Subject: Arm for moving totes between conveyor and racks

Hello,

We run automated warehouses and want a six-axis robot arm, with its floor stand and tote-carrying tool, for our own sites. We will take 1,500 a year. Our own mechanics look after them and we pay for every repair.

The arm stands amid racks and conveyors, so it must serve the full circle. We need 2.55 m of reach from the turning axis to the wrist, and 40 kg at the tool flange, tool included, with the load's centre up to 200 mm ahead of the flange. Shelves lie between 0.3 and 3.0 m above the floor and are 900 mm deep. Totes measure 600 × 400 mm, with a free space beneath 430 mm wide and 50 mm high. Half a turn with a load should take 2.5 s at most, and totes must land within 2 mm each time.

The stand may cover 850 × 800 mm of floor. Everything together must stay under 800 kg for our handling truck. Our other tools fit a 63 mm pilot, six M10 screws on a 100 mm circle and an 8 mm dowel on that circle; please keep that face.

Drives and controls go into a separate cabinet that feeds 400 V three-phase. If power fails, every joint must hold, and a mechanic must be able to free one joint at a time at the machine. After a month without power it must still know its position. ISO 10218-1 applies.

The halls are at 5 to 40 °C, with cardboard dust. Oil must not drip on goods. We want to change oil without taking the arm apart, and to replace a motor or a cable on site within four hours, with hand tools and a hoist.

Our budget is €35,000 apiece for arm, stand and tool, without the cabinet.

Regards,
Head of Site Engineering

The designer's answer:

## Shelf height sets the stand

Axis 2 lies 175 mm forward of axis 1 and 495 mm above the arm's foot. The lower arm is 1,095 mm. The upper arm is 1,270 mm, raised 175 mm, so 1,282 mm from axis 3 to the wrist. Reach is 175 + 1,095 + 1,282 = 2,552 mm.

On the floor, a 3.0 m shelf would lie 2,505 mm above axis 2, and the arm spans only 2,377 mm. A longer arm would load every joint, so I add a 600 mm pedestal. The wrist then reaches 3.0 m high at 1.6 m from axis 1, and 0.3 m high at 2.4 m.

## Keeping weight off axis 2

With 40 kg centred 335 mm beyond the wrist, the payload alone puts 40 × 9.81 × 2.71 = 1,060 N m on axis 2. With the links I estimate 3,250 N m, still to be tested. The drive gives 3,300.

| Option | At the brief's limits | Result |
|---|---|---|
| Motor 3 at the elbow | 11 kg at 1.095 m: 118 N m | chosen |
| Motor 3 at the shoulder, with a parallel link | saves those 4%, adds pivots to maintain | rejected |
| Spring balancer | by estimate, motor 2 holds the load without it; another wearing part | rejected |
| Motors 5 and 6 in the wrist | 9 kg moved out 1.28 m: 113 N m more, with 50 to spare | rejected |
| Lower arm on both sides of the elbow | must straddle a 302 mm housing | rejected |

So the lower arm stands on the right, carried from one side at each end. Motors 4 to 6 sit in the elbow. Two concentric shafts inside the tube drive the wrist through bevel and spur gears.

## What each joint needs and gets

| Axis | Load, N m | Motor × ratio | Rated / peak, N m | Reducer, N m |
|---|---|---|---|---|
| 1 | 670, starting the payload alone | 14 × 146 | 1,610 / 2,960 | 1,960 |
| 2 | 3,250 (estimate) | 24 × 162 | 3,300 / 8,200 | 3,720 |
| 3 | 1,150 (estimate) | 11 × 153 | 1,400 / 3,400 | 1,570 |
| 4 | 132 | 3.2 × 59.4 | 170 / 400 | spur gears |
| 5 | 132 | 3.2 × 73.8 | 180 / 400 | 200 |
| 6 | 39, load 100 mm off axis | 3.2 × 52.8 | 130 / 280 | 140 |

The 132 N m is 40 × 9.81 × 0.335, rounded up, and the 670 is 40 × 2.89² × 2.01 rad/s². Acceleration draws on what remains up to the peak.

Five axes use bought cycloidal reducers with their own main bearings. Axes 1 and 2 share a housing size, and the wrist axes share a motor size, which serves the price. Axis 4 has two spur meshes in place of a sixth reducer. Its play is 0.04/78 + 0.04/64/7.43 = 0.6 mrad, or 0.8 mm at the fork's tips with the wrist bent square. That is why these flanks are ground after hardening. Two taper roller bearings carry the tube.

## A full circle, with cables through the middle

A fixed stop would cost about 18° of the circle: 36 mm of pin and knob radii, draft included, on a 229 mm radius, on each side. The 32 mm stop pin therefore hangs on a pivot and swings 22° either way, which gives ±180°. In a runaway it bends and is renewed. Polyurethane dampers end axis 2's and axis 3's travel.

Seven loose strands rise through a 56 mm tube on axis 1, with 50 mm bushes in its ends. Over at least 437 mm of height the resolver cables twist at most 180/0.437 = 412° per metre; they bear 456°.

Beyond axis 1 the harness could run inside the castings or outside. Outside, in conduit up the lower arm, a mechanic can reach it without parting a joint. The price is loops exposed to knocks.

## Taking a tote from beneath

Side clamps need gaps between totes, and suction needs sound lids. A plain fork needs neither, nor any cable. It is 384 mm wide with 40 mm high tines, which reach 1,044 mm past the back tube. With 9 kg centred 200 mm from the tips, each 20 × 40 × 1.5 mm tine sees 45.5 N m at the tube, its own weight included, or about 28 MPa.

Only friction keeps the tote from sliding off the tips. At a half turn's 144°/s, 2.55 + 1.14 = 3.69 m out, it is pulled outward at 2.51² × 3.69 = 23 m/s², over twice its weight. A fixed lip won't do: it could stand less than 10 mm above the tines, and a tote 400 mm deep would tip over it if its centre lay higher than 200 × 9.81/23 = 85 mm. A catch that holds the tote higher up and still passes the 50 mm space has yet to be worked out; its weight comes off the 9 kg, and it may need a cable after all. It must hold the tote sideways too: the turn starts at 2.01 × 3.69 = 7.4 m/s², three quarters of the tote's weight, and the 430 mm space leaves 23 mm of slide each way.

## Pieces and how they are made

At 1,500 a year, patterns and sand cores pay; metal dies for a lower arm 1,345 mm long would not suit the price. Iron is 2.6 times as heavy as aluminium, so the castings past axis 3 are aluminium, save the small tilt housing.

| Pieces | Material | Process | What it asks |
|---|---|---|---|
| Base, frame, lower arm, tilt housing | ductile iron | sand cast, milled | draft, core openings, 3 mm stock |
| Elbow housing and covers, tube, wrist body, connector box, cable guard | aluminium A356 | sand cast, milled | walls of 6 to 7 mm on the large shells, raised seats |
| Pedestal | S235 | cut, welded, bored, tapped | flat plates |
| Fork | S235 | sawn, cut, bent, turned, welded | stock tube |
| Outer shaft, cross shafts, journal, tool flange | C45 | turned; bearing fits ground | round steps |
| Inner shaft | hardened shaft steel | turned ends | stock diameter |
| Stop pin | 42CrMo4 | turned | one diameter |
| Spur gears | 16MnCr5 | hobbed, hardened, ground | room for the hob |
| Gland plates | S235 | laser cut | flat outline |
| Small covers | 5052, 6061 | laser cut, milled | flat sheet, open pocket |
| Gaskets | NBR | die cut | 1.2 mm sheet |

The pedestal's column is 370 × 400 mm with 8 mm walls. Twelve M24 anchors hold its 20 mm floor plate. Eight stand 45 mm from the walls, so the pull does not have to cross the plate from its corners.

## Holding, freeing and remembering

Each motor has a resolver and a spring-applied brake. Motor 2's holds 34 × 162 = 5,500 N m. Six buttons on the connector box release one brake each from a separate 24 V line. If the mains fail, that line needs a battery in the cabinet, which isn't in the model yet; 7 Ah would last some hours at the 1 A of motor 2's brake. A freed joint drops under its load, so the arm must be propped first. A 17 Ah battery keeps the turn counters alive.

## Building and repairing

Reducer 1, base and frame go together first, then motors 1 and 2 and the lower arm. The upper arm is built on a bench and hung on, then the wrist. Harness, covers and oil follow, and the fork comes last.

Motors 1 and 2 are reached from outside, motors 3 to 6 under a rear cover with nine screws. The arm must be propped before motor 2 or 3 comes out, and the wrist before motor 4, 5 or 6, as the brake goes with the motor. Each of the five oil spaces has its filler and drain outside.

## Check against the brief

| Target | Verdict |
|---|---|
| 2.55 m reach | met: 2,552 mm |
| 40 kg, 200 mm ahead | to be tested; by estimate, holding it takes 3,250 of axis 2's 3,300 N m, a sum still to be made from the pieces |
| Full circle | met: ±180°; the controller bars axis 2's lowest positions, where the arm would meet the cable guard or the pedestal |
| Shelves 0.3 to 3.0 m, 900 mm deep | met in reach; at the fork's tips a tote may weigh only 9 kg, less the catch |
| Space under tote, 430 × 50 mm | the tines pass, at 384 × 40 mm; to be checked with the catch |
| Half turn in 2.5 s | missed with a tote, until a catch holds it at the peak of 144°/s; the axis gives 175, and its 4π/2.5² = 2.01 rad/s² is to be tested |
| Within 2 mm | missed if the tote slides sideways on the tines, until the catch prevents it; then to be tested |
| Floor 850 × 800 mm | met: 760 × 700 mm over floor plate and top plate; the connector box, its plugs and the hanging cables reach beyond |
| Under 800 kg | met: 684 kg |
| Tool face | met: 63 mm pilot, six M10 and an 8 mm dowel on 100 mm; tools to ISO 9409-1 with M8 screws need an adapter |
| 400 V, separate cabinet | met: one 690 V plug brings in all six motors' phases |
| Hold, and free joints singly | holding met: the brakes bear 5,500 N m against 3,250 on axis 2, 2,300 against 1,150 on axis 3, and at least 211 against 132 on axes 4 to 6; freeing missed with the mains off, until the cabinet has its battery |
| Position after a month | to be tested; about 1 mA would give two years |
| ISO 10218-1 | missed until the outside 400 V loops bend no tighter than 76 mm; the rest to be tested |
| 5 to 40 °C, dust, no drips | to be tested |
| Oil change in place | met: ten plugs outside, two for each oil space |
| Motor or cable in four hours | to be tested |
| €35,000 | not costed, which must be done before release; shared drive sizes, axis 4's spur gears, sand castings and the stock-tube fork serve it |

Trade-offs, and what they still ask:

- The 40 kg holds near the flange. Out at the tips, 132 N m allows a tote of only 9 kg, less the catch. One of 30 kg would put 30 × 9.81 × 1.14 = 336 N m on axis 5, whose brake holds 4 × 73.8 = 295, so the controller weighs each tote by motor 5's current as it lifts, and sets down any that is too heavy. How closely it weighs is to be tested. Do totes at the back of the shelves weigh more than 9 kg? They would need a stronger wrist, and axis 2 has no room for its weight.
- Axis 2 has little in hand. The hardest moves would ask about 9,000 N m of it and 3,530 of axis 3, so the controller ramps more gently there. The 50 N m left for holding rests on an estimate, and the longer loops add weight: before release the moment must be summed from the pieces, and above 3,300 N m the castings lightened or a balancer added.
- The outside loops flex to radii of 44 to 61 mm, where 76 is usual. Their life is to be tested. As they carry 400 V amid cardboard dust, they must first be lengthened and re-clamped to bend no tighter than 76 mm, though they will then stand out further. The lengths and clamp places that keep them clear of the arm through every joint's travel have yet to be worked out.

The model that follows has neither the catch nor the longer loops. I won't release it for building until both are in, axis 2's moment is summed and the price is costed.

design.py (build123d, millimetres) builds the pieces and their assembly, and ends with product, the parts list, where each made piece names the folder of its shop programs. Its other words: bodies: what moves as one, the first standing still; joins: how the copies of a body hold; joints: a tree, each at 0 in the pose drawn; couples: gears, screws, belts and cables; followers: pushed along until they touch; order: each copy with the way it comes from, and how far; show: about six seconds of the product at work; stands: false if it is held, hung or bolted down; mounted: what a wall, door or bench holds; pushed: stays until it is moved on; yearly: how many are made in a year; spec: the ratings, loads, sizes and flows of such a product; drives: what moves each axis; tools: tool points with their payload; harnesses: wires and cables with their ends, holds and runs, cut to length. Part 1 of 5:

FILE: design.py
"""Six-axis tote-handling robot, 40 kg and 2.55 m, on its pedestal, with its fork."""
import math
from collections import namedtuple
from functools import cache

from build123d import *


# Each link has a frame of its own: x to the right, y forward, z up, with the arm in its zero position.
RIGHT, LEFT, FRONT, BACK, UP, DOWN = (1, 0, 0), (-1, 0, 0), (0, 1, 0), (0, -1, 0), (0, 0, 1), (0, 0, -1)

# ---------------------------------------------------------------- axes
PEDESTAL_H = 600
SHOULDER_Y, SHOULDER_Z = 175, 495
LOWER_ARM, ELBOW_RISE, UPPER_ARM, FLANGE_Y = 1095, 175, 1270, 135
POSE = (6, -2.5, 71, 8, -67, -3)  # axes 2, 3 and 5 count forward and down
RANGES = ((-180, 180), (-90, 150), (-180, 75), (-400, 400), (-125, 120), (-400, 400))
SPEEDS = (175, 175, 175, 250, 250, 360)
PAYLOAD = 40  # at the flange, fork included; out on the tines, the wrist's 132 N m allow a tote of 9 kg

# ---------------------------------------------------------------- shop standards
STOCK = 3  # on cast faces that are machined
LEAD_IN = 0.5
PRESS, LARGE_PRESS = 0.02, 0.035  # off the bores for pins and hubs, under and from 20 across
PLAY, LARGE_PLAY = 0.04, 0.14  # of spigots in their pilots, up to and over 150 across
GASKET, GASKET_SHEET = 1, 1.2  # as squeezed and as cut
CORD, CORD_GROOVE = 2.5, (3.3, 2)  # O-rings: 20% squeeze, 74% fill
PITCH = {3: 0.5, 4: 0.7, 5: 0.8, 6: 1, 8: 1.25, 10: 1.5, 12: 1.75, 16: 2}
CLEAR = {3: 3.4, 4: 4.5, 5: 5.5, 6: 6.6, 8: 9, 10: 11, 12: 13.5, 16: 17.5}
HEAD = {3: (5.5, 2.5), 4: (7, 3), 5: (8.5, 4), 6: (10, 5), 8: (13, 6), 10: (16, 8), 12: (18, 10), 16: (24, 14)}  # ISO 4762: head, key
KEY_W, KEY_L, SHORT_KEY_L, KEY_SEAT, KEY_WAY = 5, 14, 12, 3, 2.3  # DIN 6885 A 5 x 5
PUSH_FIT, END_GAP = 0.02, 0.5  # a hub that a centre screw clamps: over its bore, and over the end of its shaft
CENTRE_THREAD = {5: 12.5, 8: 19, 12: 28}  # depths of tapped shaft ends, DIN 332 D
BEARINGS = {"6001": (12, 28, 8), "6002": (15, 32, 9), "6202": (15, 35, 11), "6006": (30, 55, 13), "61813": (65, 85, 10), "61816": (80, 100, 10), "32916": (80, 110, 20)}
# Interference on the shaft and in the bore (k5, K7, N7). Except on the 6001, the ring that goes in last slides (h6, H7), so that no press passes through the balls.
RING_FITS = {"6001": (0.01, 0.02), "6002": (0.01, -0.01), "6202": (0.01, -0.01), "6006": (0.01, -0.02), "61813": (-0.02, 0.01), "61816": (0.01, -0.02), "32916": (-0.01, 0.03)}
DOWEL, SMALL_DOWEL, LONG_DOWEL = (8, 16), (4, 10), (8, 24)  # ISO 2338
DOWEL_PLAY, FAR_DOWEL_PLAY = 0.1, 0.3  # beside a pilot a dowel only clocks
MARK_W = 5  # zero marks: with the axis at zero, a gauge key drops into both notches
SHIM_T = 0.5  # as drawn; shims are picked from 0.3 to 0.8 thick

# ---------------------------------------------------------------- bought drives
Motor = namedtuple("Motor", "side length flange pilot circle screw shaft shaft_l collar key torque")  # the pinion is pressed home on the collar
MOTOR_1 = Motor(150, 244, 14, 110, 165, 10, 32, 79, 26, 10, 14)
MOTOR_2 = Motor(164, 280, 14, 110, 180, 10, 32, 79, 32, 10, 24)
MOTOR_3 = Motor(126, 186, 12, 95, 140, 8, 24, 56, 23, 8, 11)
MOTOR_5 = Motor(90, 170, 9, 70, 100, 6, 15, 40, 17, KEY_W, 3.2)
MOTOR_4 = MOTOR_5._replace(shaft=20, shaft_l=21, collar=0, key=0)
INPUT_SCREWS, INPUT_WEB = {MOTOR_2: (12, 30), MOTOR_3: (8, 25)}, 8  # they clamp the input gears of reducers 2 and 3 on the collars
PLUG_IN = (12, 18)  # the bore in motor 4's shaft for its pinion's shank
Reducer = namedtuple("Reducer", "body length flange flange_at flange_t circle count screw out out_circle out_angles out_screw input lobes ratio mark")
GROUPS = (90, 210, 330)  # the carrier's screws stand in three groups, between the cranks
REDUCER_2 = Reducer(284, 116, 334, 73, 20, 308, 18, 12, 220, 180, tuple(g + a for g in GROUPS for a in (-27, -9, 9, 27)), 16, 46, 45, 162, 0)
REDUCER_1 = REDUCER_2._replace(input=92, lobes=39, ratio=41, mark=174)
REDUCER_3 = Reducer(200, 88, 244, 25, 16, 222, 16, 10, 160, 130, tuple(g + a for g in GROUPS for a in (-30, -10, 10, 30)), 12, 36, 39, 153, 0)
REDUCER_5 = Reducer(96, 47, 124, 38, 9, 110, 12, 5, 76, 54, tuple(22.5 + 45 * k for k in range(8)), 6, 24, 41, 41, 90)
REDUCER_6 = Reducer(92, 48, 120, 8, 8, 106, 8, 5, 72, 48, tuple(22.5 + 45 * k for k in range(8)), 6, 22, 33, 33, 90)

# ---------------------------------------------------------------- gears
Gear = namedtuple("Gear", "module teeth width thinner shift", defaults=(0.05, 0))  # thinner: this gear's share of the backlash
PINION_1, WHEEL_1 = Gear(2.5, 28, 28, 0.125), Gear(2.5, 100, 24, 0.125)
# No reducer follows axis 4's two meshes, so their flanks are ground after hardening. The first one's play is set by shifting the motor,
# the second one's by picking the stage pinion from classes of tooth thickness, 0.01 apart.
PINION_4, STAGE_WHEEL = Gear(1, 16, 14, 0.02, 0.3), Gear(1, 128, 12, 0.02, -0.3)
STAGE_PINION, WHEEL_4 = Gear(1.5, 14, 25, 0.02, 0.3), Gear(1.5, 104, 24, 0.02, -0.3)
FLANK_GRADE, CROWN = 5, 0.006  # ISO 1328; the pinions' crowning is too small to draw
MOTOR_4_FLOAT = 0.4
WRIST_PINION, WHEEL_5, WHEEL_6 = Gear(1.5, 35, 14), Gear(1.5, 63, 12), Gear(1.5, 56, 12)
WRIST_GEAR = Gear(1.5, 49, 12)
BEVEL_5, BEVEL_6 = Gear(2, 30, 10, 0.03), Gear(2, 18, 6, 0.03)  # lapped mitre pairs, each gear set by a shim

# ---------------------------------------------------------------- pedestal and base
TOP_PLATE = (590, 700, 30)
FLOOR_PLATE = (760, 680, 20)
COLUMN_W, COLUMN_L, COLUMN_T = 370, 400, 8
COLUMN_H = PEDESTAL_H - TOP_PLATE[2] - FLOOR_PLATE[2]
ANCHOR_OUT, ANCHOR_IN = 45, 50  # two anchors hold down each wall of the column: out from the wall, and in from its ends
BASE_R, BASE_H, BASE_WALL, DECK_Z = 226, 112, 12, 86
FOOT_ANGLES, FOOT_RADII, FOOT_REACH, FOOT_H = (210, 330, 90), (250, 210), 276, 30
SLEEVE_D, SLEEVE_L, SLEEVE_SUNK = 35, 20, 8  # guide sleeves in 35 J8 seats
TUNNEL_W, TUNNEL_H, TUNNEL_Y = 320, 182, -280
KNOB = (83, -213)  # the stop of axis 1
TUNNEL_PAD, TUNNEL_SPOTS = (-58, -220), [(125, -261), (125, -215)]  # for a gauge, and for a cable bracket
BOX_Y, BOX_WALL, VISOR_Y = -362, 6, -400
HOOD_AT, SIGNAL_AT, LID_AT, BLANK_AT, BATTERY_AT, EARTH_AT = (0, 68), (106, 72), (-104, 62), (-88, 128), (98, 37), (-56, 102)
LID_PITCH, BLANK_PITCH, BLANK_WINDOW = (62, 44), (90, 20), (74, 18)
BUTTON_COLUMNS, BUTTON_ROWS = (15, 63, 111), (144, 112)  # the brake release buttons, under the visor
BUTTON_D, BUTTON_L, BUTTON_STROKE = 8, 11, 0.8
BASE_EARTH, LUG_T = (-50, -220, 135), 0.8
BOARD_T, BOARD_RISE = 1.6, 16
MEASURE_BOARD, MEASURE_AT = (136, 68), (48, 130)
BRAKE_BOARD = (60, 68)
CABLE_TUBE_D, CABLE_TUBE_BORE, CABLE_TUBE_TOP, GROMMET_BORE, GROMMET_L = 65, 56, 322, 50, 12

# ---------------------------------------------------------------- frame and lower arm
PILOT = 3  # depth of the carriers in their links
DRUM_R, DRUM_TOP, ROOF_Z, HUB_Z = 170, 320, 303, 292
MOTOR_1_Z, MOTOR_2_X, WHEEL_1_Z = 352, -45, 272
GUSSET = ((0, 466, 6), (85, 408, 4))  # x, top and half thickness at each end of the rib from the cheek to the cradle
LEDGES, LEDGE_Z = ([(44, -158), (116, -154), (108, -112)], [(108, -114), (158, -111), (140, -70)]), 285  # they roof the harness clips
DRUM_BOSS = (176, -13, 274)
ENTRY_AT, ENTRY_SIZE, ENTRY_T, ENTRY_PITCH, ENTRY_WINDOW = (-100, 0, 462), (86, 122), 6, (64, 108), (70, 92, 10)  # where the harness leaves the frame
LUG_Y, LUG_SPOTS = -267, [(-16, 278), (-16, 262)]  # the rear face of the lug behind motor 1, and its two threads
ARM_X2, ARM_X3 = 100, 108  # the lower arm's faces on reducers 2 and 3
ARM_IN, ARM_PARTING, ARM_CREASE, ARM_CROWN, ARM_WALL = 111, 129, 184, 210, 7
ARM_R2, ARM_R3 = 140, 110
ARM_FLOOR = 128  # under the heads of the carriers' screws
ARM_BOSSES = [(y, z) for z in (212, 505, 828) for y in (-62, 62)]
ARM_PAD_X, ARM_BOSS_X = 216, 228
ARM_CLAMPS, ARM_TIES = ((150, -20), (985, 30)), (285, 530, 790)  # height, and lean forward
DAMPER_D, DAMPER_L = 30, 25
DAMPERS = ((79, 45, 58, 195), (94, 30, 30, LOWER_ARM - 150))  # x, front, back and height of their lugs
STOP_PIVOT_Z, STOP_PIN_D, STOP_PIN_L, STOP_SWING = 300, 32, 132, 22
STOP_PIVOT, PULLING_THREAD = (12, 55), (6, 12)  # ISO 8735
STOP_LUG_Z, STOP_LUG_HALF, STOP_LUG_R = 252, 30, 268  # the lug's underside, half its width, and the circle that it sweeps inside the guard's horn
CONDUIT, SMALL_CONDUIT, RESOLVER_CABLE, SPINE = 22, 17, 4.4, 24  # outside diameters of the cable bundles

# ---------------------------------------------------------------- elbow, from axis 3
ELBOW_RIGHT, ELBOW_LEFT, ELBOW_FRONT, ELBOW_TOP, ELBOW_BOTTOM, ELBOW_CHIN, ELBOW_WALL = 66, -236, 215, 332, -128, 100, 7
ELBOW_SIDE = [(-140, ELBOW_BOTTOM, 14), (ELBOW_CHIN, ELBOW_BOTTOM, 40), (ELBOW_CHIN, 0, 20), (ELBOW_FRONT - 2, 56, 20), (ELBOW_FRONT - 2, ELBOW_TOP, 30),
              (-150, ELBOW_TOP, 45), (-215, 190, 90), (-215, 64, 10), (-194, 36, 4)]
ELBOW_END = [(-138, -120, 40), (92, -120, 40), (92, 4, 20), (204, 62, 24), (204, 320, 30), (-110, 320, 45), (-148, 190, 90), (-178, -32, 20), (-167, -50, 4)]  # over motor 3
# The rounded left and right edges: x, inset, slope of the wall, and share of the end's outline.
ELBOW_EDGES = ([(-182, 5, 10), (-198, 4, 20, 0.25), (-213, 3, 30, 0.55), (-226, 5, 40, 0.85), (-233, 11, 60, 1), (ELBOW_LEFT, 22, 90, 1)],
               [(34, 1.5, 5), (43, 4, 25), (52, 9.5, 35), (61, 17, 50), (ELBOW_RIGHT, 26, 90)])
SEAM = Plane((-74, -74, 0), x_dir=(1, -1, 0), z_dir=(-1, -1, 0))  # the cover parts on a slant
SEAM_POCKETS = {(160, 136): (0, 48), (128, 10): (-22, 30), (82, -94): (-22, 15), (2, -114): (-90, 15), (-106, -111): (-90, 15),  # screw: the way its pocket opens, and its width
                (-209, 70): (180, 18), (-209, 270): (180, 18), (-90, 316): (90, 18), (50, 319): (90, 18)}
SEAM_SPOTS = list(SEAM_POCKETS)
MOTOR_3_X, MOTOR_WALL = 0, (114, 128)
MOTOR_4_WALL = (150, 167)  # motor 4 stands in a pocket, close behind its mesh
NOSE_T, NOSE_FLANGE, NOSE_Y, TUBE_Y = 14, 27, 308, 326
TAPER_YS = (218, 274)  # rear faces of the tube's two bearings
WHEEL_6_Y, WHEEL_5_Y, STAGE_Y, WHEEL_4_Y = 132, 150, 172, 190
STAGE_NEEDLE, STAGE_WASHER, STAGE_FLOAT = (18, 32, 16), (12, 24, 1.5), 0.4  # RPNA 18/32, the thrust washer behind it, and the stage's end play
GLANDS = [(-142, -84), (-42, -84)]
USER_SPOTS = [(-108, -64), (-76, -64)]  # the user line's inlet, and the outlet for the tool

# ---------------------------------------------------------------- wrist, from its centre, and fork
WRIST_BACK, WRIST_LEFT, WRIST_RIGHT, WRIST_R, WRIST_GAP = -195, -92, 101, 86, 65
APEX_Y = -135  # where the cross shafts meet axis 4
JOURNAL_PILOT, WRIST_PILOT, WRIST_PILOT_L = 96, 80, 8
CARTRIDGE_D, CARTRIDGE_L, CARTRIDGE_FLANGE, CARTRIDGE_T = 65, 40, 88, 5
CARTRIDGE_5, CARTRIDGE_6 = 42, 33  # from the bevels' apex
LARGE_BEVEL_BACK, CROSS_COLLAR = 66, 3
SHAFT_SEAL, TILT_SEAL = (35, 50, 7), (65, 85, 8)  # DIN 3760
RETAINER = (48, 73, 2)
TILT_LEFT, TILT_RIGHT, OUTPUT_Y = -52, 34, 114
TILT_BACK, TILT_SPOTS = -55, [(23, -3), (12, -19), (1, -35)]  # a tapped pad on its back
FLANGE_D, FLANGE_CIRCLE, FLANGE_PILOT, FLANGE_DOWEL, FLANGE_T = 125, 100, 63, 8, 15
FORK_PLATE_T, FORK_BACK, FORK_CROSS, FORK_TIP, FORK_W = 10, 275, 830, 1340, 384
TINE, TINE_CAP_T, BACK_TUBE, WEB_X, WEB_T = (20, 40, 1.5), 2, (42, 2), 28, 5
HOOP_X, HOOP_W, HOOP_H, HOOP_B, HOOP_T = 118, 58, 120, 30, 4


# ================================================================ patterns and places
def polar(r, angle, centre=(0, 0)):
    return centre[0] + r * math.cos(math.radians(angle)), centre[1] + r * math.sin(math.radians(angle))


def ring(d, count, first=0, centre=(0, 0)):
    return [polar(d / 2, first + 360 * k / count, centre) for k in range(count)]


def four(w, h, centre=(0, 0)):
    return [(centre[0] + i * w / 2, centre[1] + j * h / 2) for i, j in ((-1, -1), (1, -1), (1, 1), (-1, 1))]


def oblong(w, h, r, centre=(0, 0)):
    return [(*spot, r) for spot in four(w - 2 * r, h - 2 * r, centre)]


def on(axis, level, spots):
    """Points on the plane square to that axis, from their two other coordinates."""
    return [{"x": (level, u, v), "y": (u, level, v), "z": (u, v, level)}[axis] for u, v in spots]


def toward(way, point=(0, 0, 0), x=None):
    """A frame at the point, with its z along the way."""
    return Plane(point, x_dir=x or (FRONT if way in (RIGHT, LEFT) else RIGHT if abs(way[0]) < 1e-9 else UP), z_dir=way).location


def at(frame, x=0, y=0, z=0):
    return tuple(round(v, 4) + 0.0 for v in (frame * Pos(x, y, z)).position)


def along(frame, way=UP):
    return tuple(round(v, 7) + 0.0 for v in (frame * Pos(way)).position - frame.position)


def tight(d):
    """The bore that grips a pin or shaft of that size."""
    return round(d - (PRESS if d < 20 else LARGE_PRESS), 3)


def journal(size):
    return round(BEARINGS[size][0] + RING_FITS[size][0], 3)


def housing(size):
    return round(BEARINGS[size][1] - RING_FITS[size][1], 3)


def centres(a, b):
    return a.module * (a.teeth + b.teeth) / 2


def case_spots(r):
    return ring(r.circle, r.count, 90 + 180 / r.count)


def carrier_spots(r):
    return [polar(r.out_circle / 2, a) for a in r.out_angles]


def case_dowel(r):
    return 0, r.circle / 2


def carrier_dowel(r):
    return polar(r.out_circle / 2, GROUPS[0] - 60 if r.body > 150 else 0)


def dowel_of(r):
    return DOWEL if r.body > 150 else SMALL_DOWEL


def points(frame, spots, z=0):
    return [at(frame, *spot, z) for spot in spots]


FLIP = Rot(180, 0, 0)
BASE = Pos(0, 0, PEDESTAL_H)
FRAME = BASE * Rot(0, 0, POSE[0])
ARM = FRAME * Pos(0, SHOULDER_Y, SHOULDER_Z) * Rot(-POSE[1], 0, 0)
ELBOW = ARM * Pos(0, 0, LOWER_ARM) * Rot(-POSE[2], 0, 0)
TUBE = ELBOW * Pos(0, 0, ELBOW_RISE) * Rot(0, POSE[3], 0)
WRIST = TUBE * Pos(0, UPPER_ARM, 0)
TILT = WRIST * Rot(-POSE[4], 0, 0)
TOOL = TILT * Rot(0, POSE[5], 0)

# Where the drives sit in their links. A reducer's z = 0 is its output face, a motor's its flange.
CASE_1 = CARRIER_1 = toward(DOWN, (0, 0, BASE_H - PILOT))
CASE_2, CARRIER_2 = toward(RIGHT, (ARM_X2 + PILOT, SHOULDER_Y, SHOULDER_Z)), toward(RIGHT, (ARM_X2 + PILOT, 0, 0))
CASE_3, CARRIER_3 = toward(RIGHT, (ARM_X3 + PILOT, 0, 0)), toward(RIGHT, (ARM_X3 + PILOT, 0, LOWER_ARM), BACK)
CASE_5 = CARRIER_5 = toward(LEFT, (TILT_RIGHT, 0, 0))
CASE_6 = CARRIER_6 = toward(FRONT, (0, OUTPUT_Y, 0))
AXIS_4 = (0, ELBOW_RISE)
STAGE_ANGLE = 163
STAGE_AT = polar(centres(STAGE_PINION, WHEEL_4), STAGE_ANGLE, AXIS_4)
MOUNT_1 = toward(DOWN, (0, -centres(PINION_1, WHEEL_1), MOTOR_1_Z), LEFT)
MOUNT_2 = toward(RIGHT, (MOTOR_2_X, SHOULDER_Y, SHOULDER_Z), DOWN)
MOUNT_3 = toward(RIGHT, (MOTOR_3_X, 0, 0), BACK)
WRIST_MOTORS = [polar(centres(PINION_4, STAGE_WHEEL), 151, STAGE_AT), *(polar(centres(WRIST_PINION, wheel), a, AXIS_4) for wheel, a in ((WHEEL_5, 115), (WHEEL_6, 218)))]
MOUNT_4, MOUNT_5, MOUNT_6 = (toward(FRONT, p) for p in on("y", MOTOR_4_WALL[0], WRIST_MOTORS[:1]) + on("y", MOTOR_WALL[0], WRIST_MOTORS[1:]))
IDLER_AT = (APEX_Y / 2, math.sqrt(centres(WRIST_GEAR, WRIST_GEAR) ** 2 - (APEX_Y / 2) ** 2))
CARTRIDGES = [toward(RIGHT, (CARTRIDGE_5, APEX_Y, 0)), toward(LEFT, (-CARTRIDGE_6, APEX_Y, 0)), toward(LEFT, (-CARTRIDGE_6, 0, 0))]
GEAR_HUB, GEAR_RECESS = 5, (23, 2.5)  # the wrist gears' hubs, and their recesses for the end washers
END_SCREW, END_SCREW_HEAD = (5, 16), (11.2, 3)  # ISO 10642: head, key
IDLERS = [toward(RIGHT, (CARTRIDGE_5 + CARTRIDGE_L + GEAR_HUB, *IDLER_AT)), toward(LEFT, (-CARTRIDGE_6 - CARTRIDGE_L - GEAR_HUB, *IDLER_AT))]

FOOT_SPOTS = [polar(r, a) for r in FOOT_RADII for a in FOOT_ANGLES]
BOX_MID = 96
BOX_SPOTS = four(302, 132, (0, BOX_MID))
HOOD_SPOTS, SIGNAL_SPOTS = four(83, 32, HOOD_AT), four(27, 27, SIGNAL_AT)
LID_SPOTS, BLANK_SPOTS = four(*LID_PITCH, LID_AT), four(*BLANK_PITCH, BLANK_AT)
BUTTON_SPOTS = [(x, z) for z in BUTTON_ROWS for x in BUTTON_COLUMNS]
MEASURE_HOLES = [(50, 11), (2, 11), (-46, 11), (50, -20), (2, -20)]
MEASURE_SPOTS = [(MEASURE_AT[0] - x, MEASURE_AT[1] + y) for x, y in MEASURE_HOLES]
BRAKE_SPOTS = four(44, 60, LID_AT)
BATTERY_SPOTS = [(BATTERY_AT[0] + dx, BATTERY_AT[1]) for dx in (-34, 34)]
HORN = Pos(-112, -250, TUNNEL_H + 1)
HORN_SPOTS = [(-12, 0), (-30, 0)]
WHEEL_1_SPOTS, WHEEL_4_SPOTS, JOURNAL_SPOTS, CARTRIDGE_SPOTS = ring(96, 6), ring(68, 10), ring(122, 12, 15), ring(78, 4, 45)
WHEEL_4_DOWEL, JOURNAL_DOWEL, WRIST_DOWEL = (0, WHEEL_4_SPOTS[0][0]), (61, 0), (60, 0)
RETAINER_SPOTS = ring(64, 4, 45)
NOSE_CORNERS = [(36, 296), (-70, 304), (-179, 283), (-194, 198), (-118, 98)]
NOSE_SPOTS = [(78, 128), (78, 222), *NOSE_CORNERS, (-10, 81), (91, 175), (56, 259), (-17, 300), (-108, 296), (-156, 148), (-60, 87), (50, 98)]  # close enough to keep the joint shut
WRIST_SPOTS = [*four(112, 116), (0, -66), (0, 66)]
CHEEK_SPOTS = [*(polar(WRIST_R - 8, a) for a in (-90, -30, 30, 90)), (-112, 69), (-112, -69), (-184, 42), (-184, -42)]
PLATE_AT, PLATE_SIZE, PLATE_T = (-92, -76), (176, 72), 3
PLATE_Y, PLATE_WINDOW = ELBOW_CHIN + GASKET + PLATE_T, oblong(PLATE_SIZE[0] - 28, PLATE_SIZE[1] - 14, 14, PLATE_AT)
PLATE_SPOTS = four(PLATE_SIZE[0] - 14, PLATE_SIZE[1] - 14, PLATE_AT)
TOOL_SPOTS, DOWEL_SPOT = ring(FLANGE_CIRCLE, 6), (0, -FLANGE_CIRCLE / 2)
DAMPER_SEATS = {FRONT: [(x, front, z) for x, front, _, z in DAMPERS], BACK: [(x, -back, z) for x, _, back, z in DAMPERS]}
STOP_AT = (-KNOB[0], -KNOB[1], STOP_PIVOT_Z)
ENTRY, ENTRY_SPOTS = toward(LEFT, ENTRY_AT), four(*ENTRY_PITCH)
# Each strand of the harness leaves the frame by a gland of its own: gland, nut, number of both, and place on the entry plate
Gland = namedtuple("Gland", "name nut thread flats bore")
LARGE_GLAND, SMALL_GLAND = Gland("Conduit gland", "Gland nut", 25, 30, CONDUIT), Gland("Small conduit gland", "Small gland nut", 20, 24, SMALL_CONDUIT)
CABLE_GLAND, GLAND_THREAD_L, GLAND_NUT_T = Gland("Cable gland", "Cable gland nut", 12, 15, RESOLVER_CABLE), 11, 5
STRANDS = {name: (gland, k, ENTRY * Pos(*spot, GASKET + ENTRY_T) * Rot(0, 0, 30)) for name, gland, k, spot in (
    ("resolver 1", CABLE_GLAND, 1, (-22, -36)), ("resolver 2", CABLE_GLAND, 2, (0, -36)), ("brake 2", CABLE_GLAND, 3, (22, -36)),
    ("elbow 1", LARGE_GLAND, 3, (18, -9)), ("elbow 2", LARGE_GLAND, 4, (-18, -9)), ("motor 1", SMALL_GLAND, 1, (-18, 28)), ("motor 2", SMALL_GLAND, 2, (18, 28)))}

# Cable clamps: z = 0 is the seat, and the cables run along x. Each opens to go round them, and is drawn shut as one piece
Clamp = namedtuple("Clamp", "bore width ears lanes", defaults=([(0, 0)],))
ARM_CLAMP = Clamp(CONDUIT, 26, (-46, 46), [(-17, 0), (0, 25), (17, 0)])
TIE_LANES = [(-11.2, 0), (0, 19.4), (11.2, 0)]  # a tie bunches the three conduits
TRUNK_LANES = [(0, 0), (0, CONDUIT + 1)]
TRUNK_CLIP, DRUM_CLAMP = Clamp(CONDUIT, 10, (20,), TRUNK_LANES), Clamp(CONDUIT, 30, (-21, 21), TRUNK_LANES)  # the clamp anchors the loops of axis 2
SPINE_CLAMP, CONDUIT_CLAMP = Clamp(SPINE, 20, (-23, 23)), Clamp(CONDUIT, 20, (-20, 20))
CLAMP_FOOT, TIE_STUD = 4, 6
ARM_CLAMP_SEATS = [Pos(ARM_PAD_X, 0, z) * Rot(-lean, 0, 0) * toward(RIGHT, x=UP) for z, lean in ARM_CLAMPS]
ARM_TIE_SEATS = [toward(RIGHT, (ARM_PAD_X, 0, z), UP) for z in ARM_TIES]
TRUNK_SEATS = [Rot(0, 0, a) * toward(RIGHT, (DRUM_R, 0, z)) for a, z in ((-128, 243), (-53, 250), (-32, 252))]
DRUM_SEAT = Rot(0, 0, 9) * toward(RIGHT, (DRUM_R + 4, 0, 258)) * Rot(0, 0, 12)
SPINE_SEATS = [toward(DOWN, (0, -138, 50), FRONT)]  # low in the base, so that a long stretch twists
CONDUIT_SEATS = [toward(FRONT, (90, COLUMN_L / 2, -520), LEFT), toward(UP, (20, 312, 0))]


def ear_points(clamp, seats, z=0):
    return [at(seat, 0, y, z) for seat in seats for y in clamp.ears]


# ================================================================ ways of drawing
def corners(polygon):
    """The corner circles (x, y, r) of a rounded anticlockwise polygon; r is negative at a hollow corner."""
    circles = []
    for before, (x, y, r), after in zip(polygon[-1:] + polygon[:-1], polygon, polygon[1:] + polygon[:1]):
        a, b = (Vector(x, y) - Vector(before[:2])).normalized(), (Vector(after[:2]) - Vector(x, y)).normalized()
        r = math.copysign(r, a.cross(b).Z)
        centre = Vector(x, y) - Vector(a.Y + b.Y, -a.X - b.X) * (r / (1 + a.dot(b)))
        circles.append((centre.X, centre.Y, r))
    return circles


def belt(circles, inset=0.0, axis="z", level=0.0):
    """The outline of arcs and tangents that runs anticlockwise round the circles, drawn in by inset."""
    normals = [math.atan2(b[1] - a[1], b[0] - a[0]) - math.acos((a[2] - b[2]) / math.dist(a[:2], b[:2])) for a, b in zip(circles, circles[1:] + circles[:1])]
    arcs = []
    for (x, y, r), start, end in zip(circles, normals[-1:] + normals[:-1], normals):
        sweep_ = (end - start) % math.tau if r > 0 else -((start - end) % math.tau)
        radius = max(r - inset, min(r, 3)) if r > 0 else r - inset
        centre = polar((r - inset - radius) / math.cos(sweep_ / 2), math.degrees(start + sweep_ / 2), (x, y))
        arcs.append(on(axis, level, [polar(radius, math.degrees(start + sweep_ * t), centre) for t in (0, 0.5, 1)]))
    return Wire([e for a, b in zip(arcs, arcs[1:] + arcs[:1]) for e in (Edge.make_three_point_arc(*a), Edge.make_line(a[2], b[0]))])


def stack(axis, circles, levels):
    """A drafted body through one outline at several (level, inset); a third number rounds the crease at that level."""
    solid = Solid.make_loft([belt(circles, level[1], axis, level[0]) for level in levels], ruled=True)
    k = "xyz".index(axis)
    for level, _, radius in (row for row in levels if len(row) == 3):
        solid = solid.fillet(radius, [e for e in solid.edges() if all(abs(tuple(e @ t)[k] - level) < 1e-4 for t in (0, 0.5, 1))])
    return solid


def flared(circles, top, foot, spread):
    """A block that widens in a curve toward its foot."""
    return Solid.make_loft([belt(circles, -spread * t ** 3, level=top + t * (foot - top)) for t in (0, 1 / 3, 2 / 3, 1)])


def spun(profile, frame=Location()):
    """A body of revolution about the frame's z, from (r, z) corners; a third number rounds that corner."""
    face = Face(Wire.make_polygon([(p[0], 0, p[1]) for p in profile]))
    for r, z, radius in (p for p in profile if len(p) == 3):
        face = face.fillet_2d(radius, [face.vertices().sort_by_distance((r, 0, z))[0]])
    return Solid.revolve(face, 360, Axis.Z).moved(frame)


def rod(d, z0, z1, frame=Location()):
    return Solid.make_cylinder(d / 2, abs(z1 - z0), Plane.XY.offset(min(z0, z1))).moved(frame)


def boss(way, top, d, height, draft=5):
    """A cast boss, from the middle of its top face."""
    return spun([(0, 0), (d / 2, 0, 2), (d / 2 + height * math.tan(math.radians(draft)), -height), (0, -height)], toward(way, top))


def slab(axis, low, high):
    return Solid.extrude(Face(Wire.make_polygon(on(axis, low, four(4000, 4000)))), on(axis, high - low, [(0, 0)])[0])


def beyond_seam(low, high):
    return slab("z", low, high).moved(SEAM.location)


# Machined features. way points out of the metal, and the points lie on the finished face.
Flat = namedtuple("Flat", "name way points")
Seat = namedtuple("Seat", "name way points d depth fit over", defaults=(0, False, STOCK + 1))
Holes = namedtuple("Holes", "name way points d depth kind", defaults=("drill",))
Pad = namedtuple("Pad", "name way points side d")
Slot = namedtuple("Slot", "name way points d depth over", defaults=(STOCK,))


def pilot_depth(cut):
    """How deep the drill goes before a tap or reamer."""
    return cut.depth + {"drill": 0, "ream": 1, "tap": 3 * PITCH.get(cut.d, 0)}[cut.kind]


def pilot_drill(cut):
    return round(round((cut.d - {"drill": 0, "ream": 0.2, "tap": PITCH.get(cut.d, 0)}[cut.kind]) * 20) / 20, 2)


def machine(cuts):
    """Takes the machined features off the part that is being built."""
    tools = []
    for cut in cuts:
        spots = [toward(cut.way, p) for p in cut.points]
        if isinstance(cut, Flat):
            tool = slab("z", 0, 100)
        elif isinstance(cut, Pad):
            tool = stack("z", oblong(cut.side, cut.side, cut.d / 2), [(0, 0), (STOCK, 0)])
        elif isinstance(cut, Slot):
            a, b = map(Vector, cut.points)
            outline = belt([(0, 0, cut.d / 2), ((b - a).length, 0, cut.d / 2)], level=cut.over)
            tool, spots = Solid.extrude(Face(outline), (0, 0, -cut.depth - cut.over)), [toward(cut.way, a, tuple(b - a))]
        elif isinstance(cut, Seat):
            r = cut.d / 2
            wall = [(r, -LEAD_IN), (r + LEAD_IN + 0.1, 0.1), (r, 0.1)] if cut.fit else []
            tool = spun([(0, -cut.depth), (r, -cut.depth), *wall, (r, cut.over), (0, cut.over)])
        else:
            r, deep = pilot_drill(cut) / 2, pilot_depth(cut)
            wall = [] if cut.kind == "drill" else [(r, -cut.depth), (cut.d / 2, -cut.depth)]
            tool = spun([(0, -deep - r / math.tan(math.radians(59))), (r, -deep), *wall, (cut.d / 2, 1.5), (0, 1.5)])
        tools += [tool.moved(spot) for spot in spots]
    if tools:
        add(tools, mode=Mode.SUBTRACT)


def dowel_hole(way, spots, dowel=DOWEL, pressed=True):
    """A dowel is pressed half into one piece, and slides into the other."""
    d, long = dowel
    return Holes("dowel hole", way, spots, tight(d) if pressed else d + DOWEL_PLAY, long / 2 + (0 if pressed else 1), "ream")


def zero_mark(way, frame, angle, radii, depth, z=0):
    return Slot("zero mark", way, points(frame, [polar(r, angle) for r in radii], z), MARK_W, depth, 1)


def case_cuts(name, r, frame, thread):
    """Face, pilot, threads and dowel for a reducer whose flange is screwed on from the output side."""
    z, way = -r.flange_at - r.flange_t, along(frame)
    return [Seat(f"{name} face", way, [at(frame, z=z)], r.flange + 4),
            Seat(f"{name} pilot", way, [at(frame, z=z)], r.body, r.length + z + 2, True),
            Holes(f"{name} case threads", way, points(frame, case_spots(r), z), r.screw, thread, "tap"),
            dowel_hole(way, points(frame, [case_dowel(r)], z), dowel_of(r))]


def motor_cuts(name, m, frame, wall, thread=None):
    way = along(frame, DOWN)
    return [Seat(f"{name} pilot", way, [at(frame)], m.pilot, wall, True),
            Holes(f"{name} threads", way, points(frame, ring(m.circle, 4, 45)), m.screw, thread or 2 * m.screw, "tap")]


# A turned piece: (diameter, length) of each step from z = 0 up, outside and inside.
Turned = namedtuple("Turned", "outside inside", defaults=((),))


def length(piece):
    return sum(step[1] for step in piece.outside)


def contour(steps, side):
    """(r, z) along a row of steps, with a lead-in on each edge that stands out. side: 1 outside, -1 in a bore."""
    line, z = [], 0
    for k, (d, long) in enumerate(steps):
        for end, other in ((0, k - 1), (1, k + 1)):
            rise = side * (d - steps[other][0]) / 2 if 0 <= other < len(steps) else 1
            corner = [(d / 2, z + end * long)]
            if d and rise > LEAD_IN + 0.2:
                corner = [(d / 2 - side * LEAD_IN, z + end * long), (d / 2, z + (long - LEAD_IN if end else LEAD_IN))]
            line += corner[::-1] if end else corner
        z += long
    return line


def turned(piece):
    return spun(contour(piece.outside, 1) + contour(piece.inside or [(0, length(piece))], -1)[::-1])


def flank(gear, teeth, over, deep=1.25):
    """(radius, half the tooth's angle) from root to tip of a 20 degree involute."""
    m, pressure = gear.module, math.radians(20)
    pitch = m * teeth / 2
    base, root, tip = pitch * math.cos(pressure), pitch + m * (gear.shift - deep), pitch + m * (gear.shift + 1 + over)
    half = m * (math.pi / 2 + 2 * gear.shift * math.tan(pressure) - gear.thinner / m) / (2 * pitch) + math.tan(pressure) - pressure
    first, last = (math.sqrt(max((r / base) ** 2 - 1, 0.004)) for r in (root, tip))
    rolls = [first + (last - first) * t for t in (0, 0.35, 0.6, 0.8, 1)]
    line = [(base * math.hypot(1, t), math.degrees(half - t + math.atan(t))) for t in rolls]
    return line if line[0][0] < root + 0.01 else [(root, line[0][1]), *line]


def flank_edges(line, angle, side):
    spots = [polar(r, angle + side * half) for r, half in line]
    return [Edge.make_spline([Vector(p) for p in spots[-5:]])] + ([Edge.make_line(*spots[:2])] if len(spots) > 5 else [])


def tooth_gaps(gear, z):
    """All that the hob takes off a blank, from z up. A tooth stands on +x."""
    line, step, edges = flank(gear, gear.teeth, 0.1), 360 / gear.teeth, []
    (root, foot), (tip, land) = line[0], line[-1]
    for a in (k * step for k in range(gear.teeth)):
        edges += [*flank_edges(line, a, -1), Edge.make_line(polar(tip, a - land), polar(tip, a + land)), *flank_edges(line, a, 1),
                  Edge.make_line(polar(root, a + foot), polar(root, a + step - foot))]
    return Solid.extrude(Face(Wire.make_circle(tip + 2), [Wire(edges)]), (0, 0, gear.width)).moved(Pos(0, 0, z))


def tip_d(gear):
    return gear.module * (gear.teeth + 2 + 2 * gear.shift)


def keyway(bore, width=KEY_W):
    """Width of a hub's keyway, and its floor from the axis (DIN 6885)."""
    return width, round(bore) / 2 + (KEY_WAY if width == KEY_W else 3.3)


def cut_keyway(bore, width=KEY_W):
    Box(keyway(bore, width)[1], width, 400, align=(Align.MIN, Align.CENTER, Align.CENTER), mode=Mode.SUBTRACT)


def key_seat(d, z, long=KEY_L):
    """DIN 6885, P9."""
    return Slot("key seat", RIGHT, [(d / 2, 0, z + side * (long + 0.1 - KEY_W) / 2) for side in (-1, 1)], tight(KEY_W), KEY_SEAT)


def centre_thread(way, z, d):
    return Holes("centre thread", way, [(0, 0, z)], d, CENTRE_THREAD[d], "tap")


def finished(blank, cuts):
    with BuildPart() as piece:
        add(blank)
        machine(cuts)
    return piece.part


def plate(outline, thickness, holes=(), windows=()):
    """A flat piece: its outline, holes as (spots, diameter), and windows."""
    with BuildPart() as piece:
        with BuildSketch():
            add(Face(outline))
            for window in windows:
                add(Face(window), mode=Mode.SUBTRACT)
            for spots, d in holes:
                with Locations(*spots):
                    Circle(d / 2, mode=Mode.SUBTRACT)
        extrude(amount=thickness, dir=UP)
    return piece.part


# ================================================================ pedestal
def cut_corners(w, h, c):
    return Wire.make_polygon([(i * (w / 2 - a), j * (h / 2 - b)) for i, j in ((1, -1), (1, 1), (-1, 1), (-1, -1)) for a, b in (((c, 0), (0, c)) if i != j else ((0, c), (c, 0)))])


TOP_PLATE_CUTS = [Seat("guide sleeve seats", UP, on("z", TOP_PLATE[2], FOOT_SPOTS[:2]), SLEEVE_D, SLEEVE_SUNK, True),
                  Holes("foot threads", UP, on("z", TOP_PLATE[2], FOOT_SPOTS), 16, TOP_PLATE[2] + 4, "tap"),
                  Holes("clamp threads", UP, ear_points(CONDUIT_CLAMP, CONDUIT_SEATS[1:], TOP_PLATE[2]), 5, 10, "tap")]
COLUMN_FRONT = toward(FRONT, (0, COLUMN_L / 2 - COLUMN_T, -TOP_PLATE[2] - COLUMN_H / 2))
COLUMN_FRONT_CUTS = [Holes("clamp threads", UP, ear_points(CONDUIT_CLAMP, [COLUMN_FRONT.inverse() * CONDUIT_SEATS[0]]), 5, COLUMN_T + 2, "tap")]


def top_plate_blank():
    return plate(cut_corners(*TOP_PLATE[:2], 16), TOP_PLATE[2])


def make_top_plate():
    return finished(top_plate_blank(), TOP_PLATE_CUTS)


def make_floor_plate():
    anchors, vents = four(FLOOR_PLATE[0] - 100, FLOOR_PLATE[1] - 100), four(160, 160)  # for M24 anchors, and to vent and drain the column
    anchors += four(COLUMN_W + 2 * ANCHOR_OUT, COLUMN_L - 2 * ANCHOR_IN) + four(COLUMN_W - 2 * ANCHOR_IN, COLUMN_L + 2 * ANCHOR_OUT)
    return plate(cut_corners(*FLOOR_PLATE[:2], 16), FLOOR_PLATE[2], [(anchors, 26), (vents, 45)])


def make_column_side():
    return plate(Wire.make_polygon(four(COLUMN_L, COLUMN_H)), COLUMN_T)


def make_column_back():
    return plate(Wire.make_polygon(four(COLUMN_W - 2 * COLUMN_T, COLUMN_H)), COLUMN_T)


def make_column_front():
    return finished(make_column_back(), COLUMN_FRONT_CUTS)


# ================================================================ base
BOX_OUTLINE = oblong(TUNNEL_W - 2, 174, 14, (0, BOX_MID))
BOX_MOUTH = oblong(280, 150, 14, (0, BOX_MID))
EXTRA_STOP_SPOTS = [polar(184, -30 + 24 * k) for k in (-1, 1, 2, 3, 4, 6, 7, 8, 9, 11)]


@cache
def base_skin():
    """The base as its pattern leaves it: a cone on three feet, with the tunnel to the connector box."""
    with BuildPart() as skin:
        add(spun([(0, -STOCK), (BASE_R, -STOCK), (BASE_R - 4, 70, 60), (BASE_R - 16, BASE_H - 6, 8), (0, BASE_H - 6)]))
        add(boss(UP, (0, 0, BASE_H + STOCK), 250, 12, 20))
        with PolarLocations(0, 13, -54, 312):  # pads for extra stops
            add(stack("z", corners([(146, -22, 4), (202, -31, 4), (202, 31, 4), (146, 22, 4)]), [(BASE_H - 10, 0), (BASE_H, 3)]))
        for angle in FOOT_ANGLES:
            with Locations(Rot(0, 0, angle)):
                add(stack("z", corners([(150, -120, 5), (FOOT_REACH, -46, 14), (FOOT_REACH, 46, 14), (150, 120, 5)]), [(-STOCK, 0), (FOOT_H - 4, 1.5, 3)]))
                add(Solid.make_loft([belt(oblong(reach - 150, wide, 6, ((reach + 150) / 2, 0)), level=z) for reach, wide, z in ((FOOT_REACH - 4, 92, 10), (206, 84, BASE_H - 8))], True))
                add(stack("z", oblong(140, 62, 22, (254, 0)), [(FOOT_H + 2, 0, 4), (BASE_H + 10, -4)]), mode=Mode.SUBTRACT)
        tunnel = stack("z", oblong(TUNNEL_W + 6, 190, 6, (0, TUNNEL_Y + 89.5)), [(-STOCK, 0), (TUNNEL_H, 3.5)])
        tunnel = tunnel.fillet(2.5, tunnel.edges().group_by(Axis.Z)[-1])
        add(tunnel.cut(spun([(0, -10), (176, -10), (180, BASE_H), (198, TUNNEL_H + 1), (0, TUNNEL_H + 1)]),
                       Solid.extrude(Face(Wire.make_polygon(on("x", -200, [(-138, -10), (0, -10), (0, 200), (-200, 200), (-160, 100), (-141, 84)]))), (400, 0, 0))))
        add(boss(UP, (*KNOB, TUNNEL_H + 26), 32, 30, 10))
        add(boss(UP, (*TUNNEL_PAD, TUNNEL_H + 2), 46, 5, 20))  # low, for the stop pin to pass
        add(stack("z", oblong(46, 46, 6, at(HORN, -21)[:2]), [(TUNNEL_H - 4, 0), (TUNNEL_H + 3, 1)]))
    return skin.part


@cache
def base_room():
    """Open below and to the rear."""
    with BuildPart() as room:
        add(spun([(0, -40), (BASE_R - 28, -40), (BASE_R - 28, 12), (BASE_R - BASE_WALL - 2, 20), (BASE_R - BASE_WALL - 7, DECK_Z + 6, 14), (130, DECK_Z + 6), (120, DECK_Z - 2), (0, DECK_Z - 2)]))
        with PolarLocations(0, 3, FOOT_ANGLES[2]):
            add(stack("z", oblong(140, 92, 34, (238, 0)), [(-41, 2), (BASE_H, -2)]), mode=Mode.SUBTRACT)
        add(stack("y", BOX_MOUTH, [(TUNNEL_Y - 50, -1), (-212, 1, 8)]))
        add(boss(BACK, at(Pos(BASE_EARTH), y=-2), 14, 12), mode=Mode.SUBTRACT)
        add(stack("y", oblong(274, 66, 14, (0, 57)), [(-230, 0), (-150, 1)]))
        add(stack("z", oblong(70, 28, 8, at(SPINE_SEATS[0])[:2]), [(at(SPINE_SEATS[0], z=2)[2], 1), (BASE_H, -1)]), mode=Mode.SUBTRACT)
        add([boss(DOWN, p, 20, 12, 15) for p in on("z", DECK_Z - 2, EXTRA_STOP_SPOTS)], mode=Mode.SUBTRACT)  # they keep the stops' threads blind
        add(rod(CABLE_TUBE_D - 2 * STOCK, 60, BASE_H + 30))
    return room.part

BASE_CUTS = [Seat("deck", UP, [(0, 0, BASE_H)], 264),
             Seat("carrier pilot", UP, [(0, 0, BASE_H)], REDUCER_1.out, PILOT, True),
             Seat("cable tube seat", UP, [at(CARRIER_1)], CABLE_TUBE_D, 27, True),
             Holes("carrier screw holes", UP, points(CARRIER_1, carrier_spots(REDUCER_1)), CLEAR[16], 27),
             dowel_hole(UP, points(CARRIER_1, [carrier_dowel(REDUCER_1)])),
             zero_mark(UP, CARRIER_1, REDUCER_1.mark, (144, 160), 3, -PILOT),
             Seat("washer seats", UP, on("z", FOOT_H, FOOT_SPOTS), 34),
             Seat("guard seat", UP, [at(HORN, -21)], 68),
             Holes("guard threads", UP, points(HORN, HORN_SPOTS), 8, 15, "tap"),
             Holes("threads for extra stops", UP, on("z", BASE_H, EXTRA_STOP_SPOTS), 10, 15, "tap"),
             Holes("accessory threads", UP, [(*TUNNEL_PAD, TUNNEL_H + 2), *on("z", TUNNEL_H, TUNNEL_SPOTS)], 5, 5, "tap"),
             Flat("mounting face", DOWN, [(0, 0, 0)]),
             Seat("guide sleeve seats", DOWN, on("z", 0, FOOT_SPOTS[:2]), SLEEVE_D, SLEEVE_L - SLEEVE_SUNK + 1, True),
             Holes("foot holes", DOWN, on("z", 0, FOOT_SPOTS), CLEAR[16], FOOT_H + 4),
             Seat("carrier screw seats", DOWN, points(CARRIER_1, carrier_spots(REDUCER_1), BASE_H - PILOT - DECK_Z), 26),
             Slot("clamp seat", DOWN, points(SPINE_SEATS[0], [(0, -20), (0, 20)]), 50, 0),
             Holes("clamp threads", DOWN, ear_points(SPINE_CLAMP, SPINE_SEATS), 5, 10, "tap"),
             Flat("connector box face", BACK, [(0, TUNNEL_Y, 0)]),
             Holes("connector box threads", BACK, on("y", TUNNEL_Y, BOX_SPOTS), 5, 12, "tap"),
             Seat("earth seat", BACK, [BASE_EARTH], 18),
             Holes("earth thread", BACK, [BASE_EARTH], 5, 12, "tap")]


def make_base():
    return finished(base_skin() - base_room(), BASE_CUTS)


def guard_skin():
    with BuildPart() as guard:
        add(stack("y", corners([(-66, -3, 14), (0, -3, 3), (0, 22, 4), (-48, 22, 6), (-50, 112, 8), (-92, 112, 10), (-92, 30, 20)]), [(-22, 1, 2.5), (0, 0), (22, 1, 2.5)]))
        add(stack("y", oblong(16, 18, 5, (-76, 111)), [(-9, 0.5, 2), (0, 0), (9, 0.5, 2)]))
        add([stack("y", oblong(80, 7, 3.2, (-70, 52)), [(side * 20.5, 0.2), (side * 24, -0.2)]) for side in (-1, 1)], mode=Mode.SUBTRACT)
    return guard.part


GUARD_CUTS = [Flat("foot", DOWN, [(0, 0, 0)]), Holes("screw holes", DOWN, on("z", 0, HORN_SPOTS), CLEAR[8], 24), Seat("counterbores", UP, on("z", 22, HORN_SPOTS), 15, 8)]


def make_cable_guard():
    """The horn on the tunnel that keeps cables off the turning frame."""
    return finished(guard_skin(), GUARD_CUTS)


BOX_FACE, BOX_INSIDE = TUNNEL_Y - GASKET, BOX_Y + BOX_WALL
BOARD_Y = BOX_INSIDE + BOARD_RISE


@cache
def box_skin():
    with BuildPart() as box:
        add(stack("y", BOX_OUTLINE, [(BOX_FACE + 2, 0), (BOX_FACE - 8, 0.5)]))
        add(stack("y", oblong(292, 166, 12, (0, BOX_MID)), [(BOX_FACE, 0), (BOX_Y - 2, 2)]))
        visor = stack("y", oblong(312, 13, 5, (0, 175.5)), [(BOX_FACE + 2, 0), (VISOR_Y - 2, 2.5)])
        add(visor & rod(1200, 150, 200, Pos(0, VISOR_Y + 600, 0)))
    return box.part


@cache
def box_room():
    with BuildPart() as room:
        add(stack("y", BOX_MOUTH, [(BOX_FACE + 3, -1.5), (BOX_INSIDE, 1, 2.5)]))
        add([boss(FRONT, p, 8.5, BOARD_RISE + 4, 3) for p in on("y", BOARD_Y + 2, BRAKE_SPOTS + MEASURE_SPOTS)], mode=Mode.SUBTRACT)
        add([boss(FRONT, p, 11, 12) for p in on("y", BOX_INSIDE + 10, [*BATTERY_SPOTS, EARTH_AT])], mode=Mode.SUBTRACT)
        for w, h, centre in ((70, 36, HOOD_AT), (52, 38, LID_AT), (*BLANK_WINDOW, BLANK_AT)):
            add(stack("y", oblong(w, h, 6, centre), [(BOX_INSIDE + 0.5, 0), (BOX_Y - 2, 0.5)]))
    return room.part


BOX_CUTS = [Flat("rim", FRONT, [(0, BOX_FACE, 0)]),
            Holes("screw holes", FRONT, on("y", BOX_FACE, BOX_SPOTS), CLEAR[5], 9),
            Seat("board posts", FRONT, on("y", BOARD_Y, BRAKE_SPOTS + MEASURE_SPOTS), 10),
            *(Holes("board threads", FRONT, on("y", BOARD_Y, spots), d, 8, "tap") for spots, d in ((BRAKE_SPOTS, 3), (MEASURE_SPOTS, 4))),
            Seat("battery and earth posts", FRONT, on("y", BOX_INSIDE + 8, [*BATTERY_SPOTS, EARTH_AT]), 13),
            Holes("battery and earth threads", FRONT, on("y", BOX_INSIDE + 8, [*BATTERY_SPOTS, EARTH_AT]), 4, 9, "tap"),
            *(Slot("panel face", BACK, on("y", BOX_Y, [(-150, z), (150, z)]), 100, 0) for z in (52, 114)),
            Seat("signal socket hole", BACK, on("y", BOX_Y, [SIGNAL_AT]), 24, BOX_WALL + 1),
            Holes("button holes", BACK, on("y", BOX_Y, BUTTON_SPOTS), BUTTON_D + 0.2, BOX_WALL + 1),
            Holes("panel threads", BACK, on("y", BOX_Y, HOOD_SPOTS + SIGNAL_SPOTS + LID_SPOTS + BLANK_SPOTS), 4, BOX_WALL + 2, "tap")]


def make_connector_box():
    return finished(box_skin() - box_room(), BOX_CUTS)


def make_box_gasket():
    return plate(belt(BOX_OUTLINE), GASKET_SHEET, [(BOX_SPOTS, CLEAR[5])], [belt(BOX_MOUTH, -2)])


LID, LID_POCKET, LID_R = (74, 56, 23), (50, 36, 19), 7
LID_CUTS = [Holes("screw holes", DOWN, on("z", 0, four(*LID_PITCH)), CLEAR[4], LID[2] + 1)]


def make_port_lid():
    """Closes the port for a user's connector."""
    with BuildPart() as lid:
        with BuildSketch():
            RectangleRounded(*LID[:2], LID_R)
        extrude(amount=LID[2])
        with BuildSketch():
            RectangleRounded(*LID_POCKET[:2], LID_R)
        extrude(amount=LID_POCKET[2], mode=Mode.SUBTRACT)
        machine(LID_CUTS)
    return lid.part


def make_lid_gasket():
    return plate(belt(oblong(*LID[:2], LID_R)), GASKET_SHEET, [(four(*LID_PITCH), CLEAR[4])], [belt(oblong(*LID_POCKET[:2], LID_R))])


BLANK_SIDE = [(-51, -18, 5), (-39, -18, 5), (-34, -14, 5), (34, -14, 5), (39, -18, 5), (51, -18, 5)]  # with an ear for each screw
BLANK_OUTLINE, BLANK_T = corners([(side * x, side * y, r) for side in (1, -1) for x, y, r in BLANK_SIDE]), 2


def make_blanking_plate():
    return plate(belt(BLANK_OUTLINE), BLANK_T, [(four(*BLANK_PITCH), CLEAR[4])])


def make_blanking_gasket():
    return plate(belt(BLANK_OUTLINE), GASKET_SHEET, [(four(*BLANK_PITCH), CLEAR[4])], [belt(oblong(*BLANK_WINDOW, 6))])


# ================================================================ frame
FRAME_FOOT = at(CASE_1, z=-REDUCER_1.flange_at - REDUCER_1.flange_t)[2]
CHEEK_X = at(CASE_2, z=-REDUCER_2.flange_at - REDUCER_2.flange_t)[0]
SHOULDER = toward(RIGHT, (0, SHOULDER_Y, SHOULDER_Z))
OIL_1 = at(MOUNT_1, 84, 0, MOTOR_1_Z - HUB_Z - 3)  # fill and level: the wheel runs in the oil and throws it up to its bearing, with air left over it
OIL_2 = on("x", MOTOR_2_X, [polar(112, a, (SHOULDER_Y, SHOULDER_Z)) for a in (30, 270)])  # fill and level, with air left over the oil, and drain
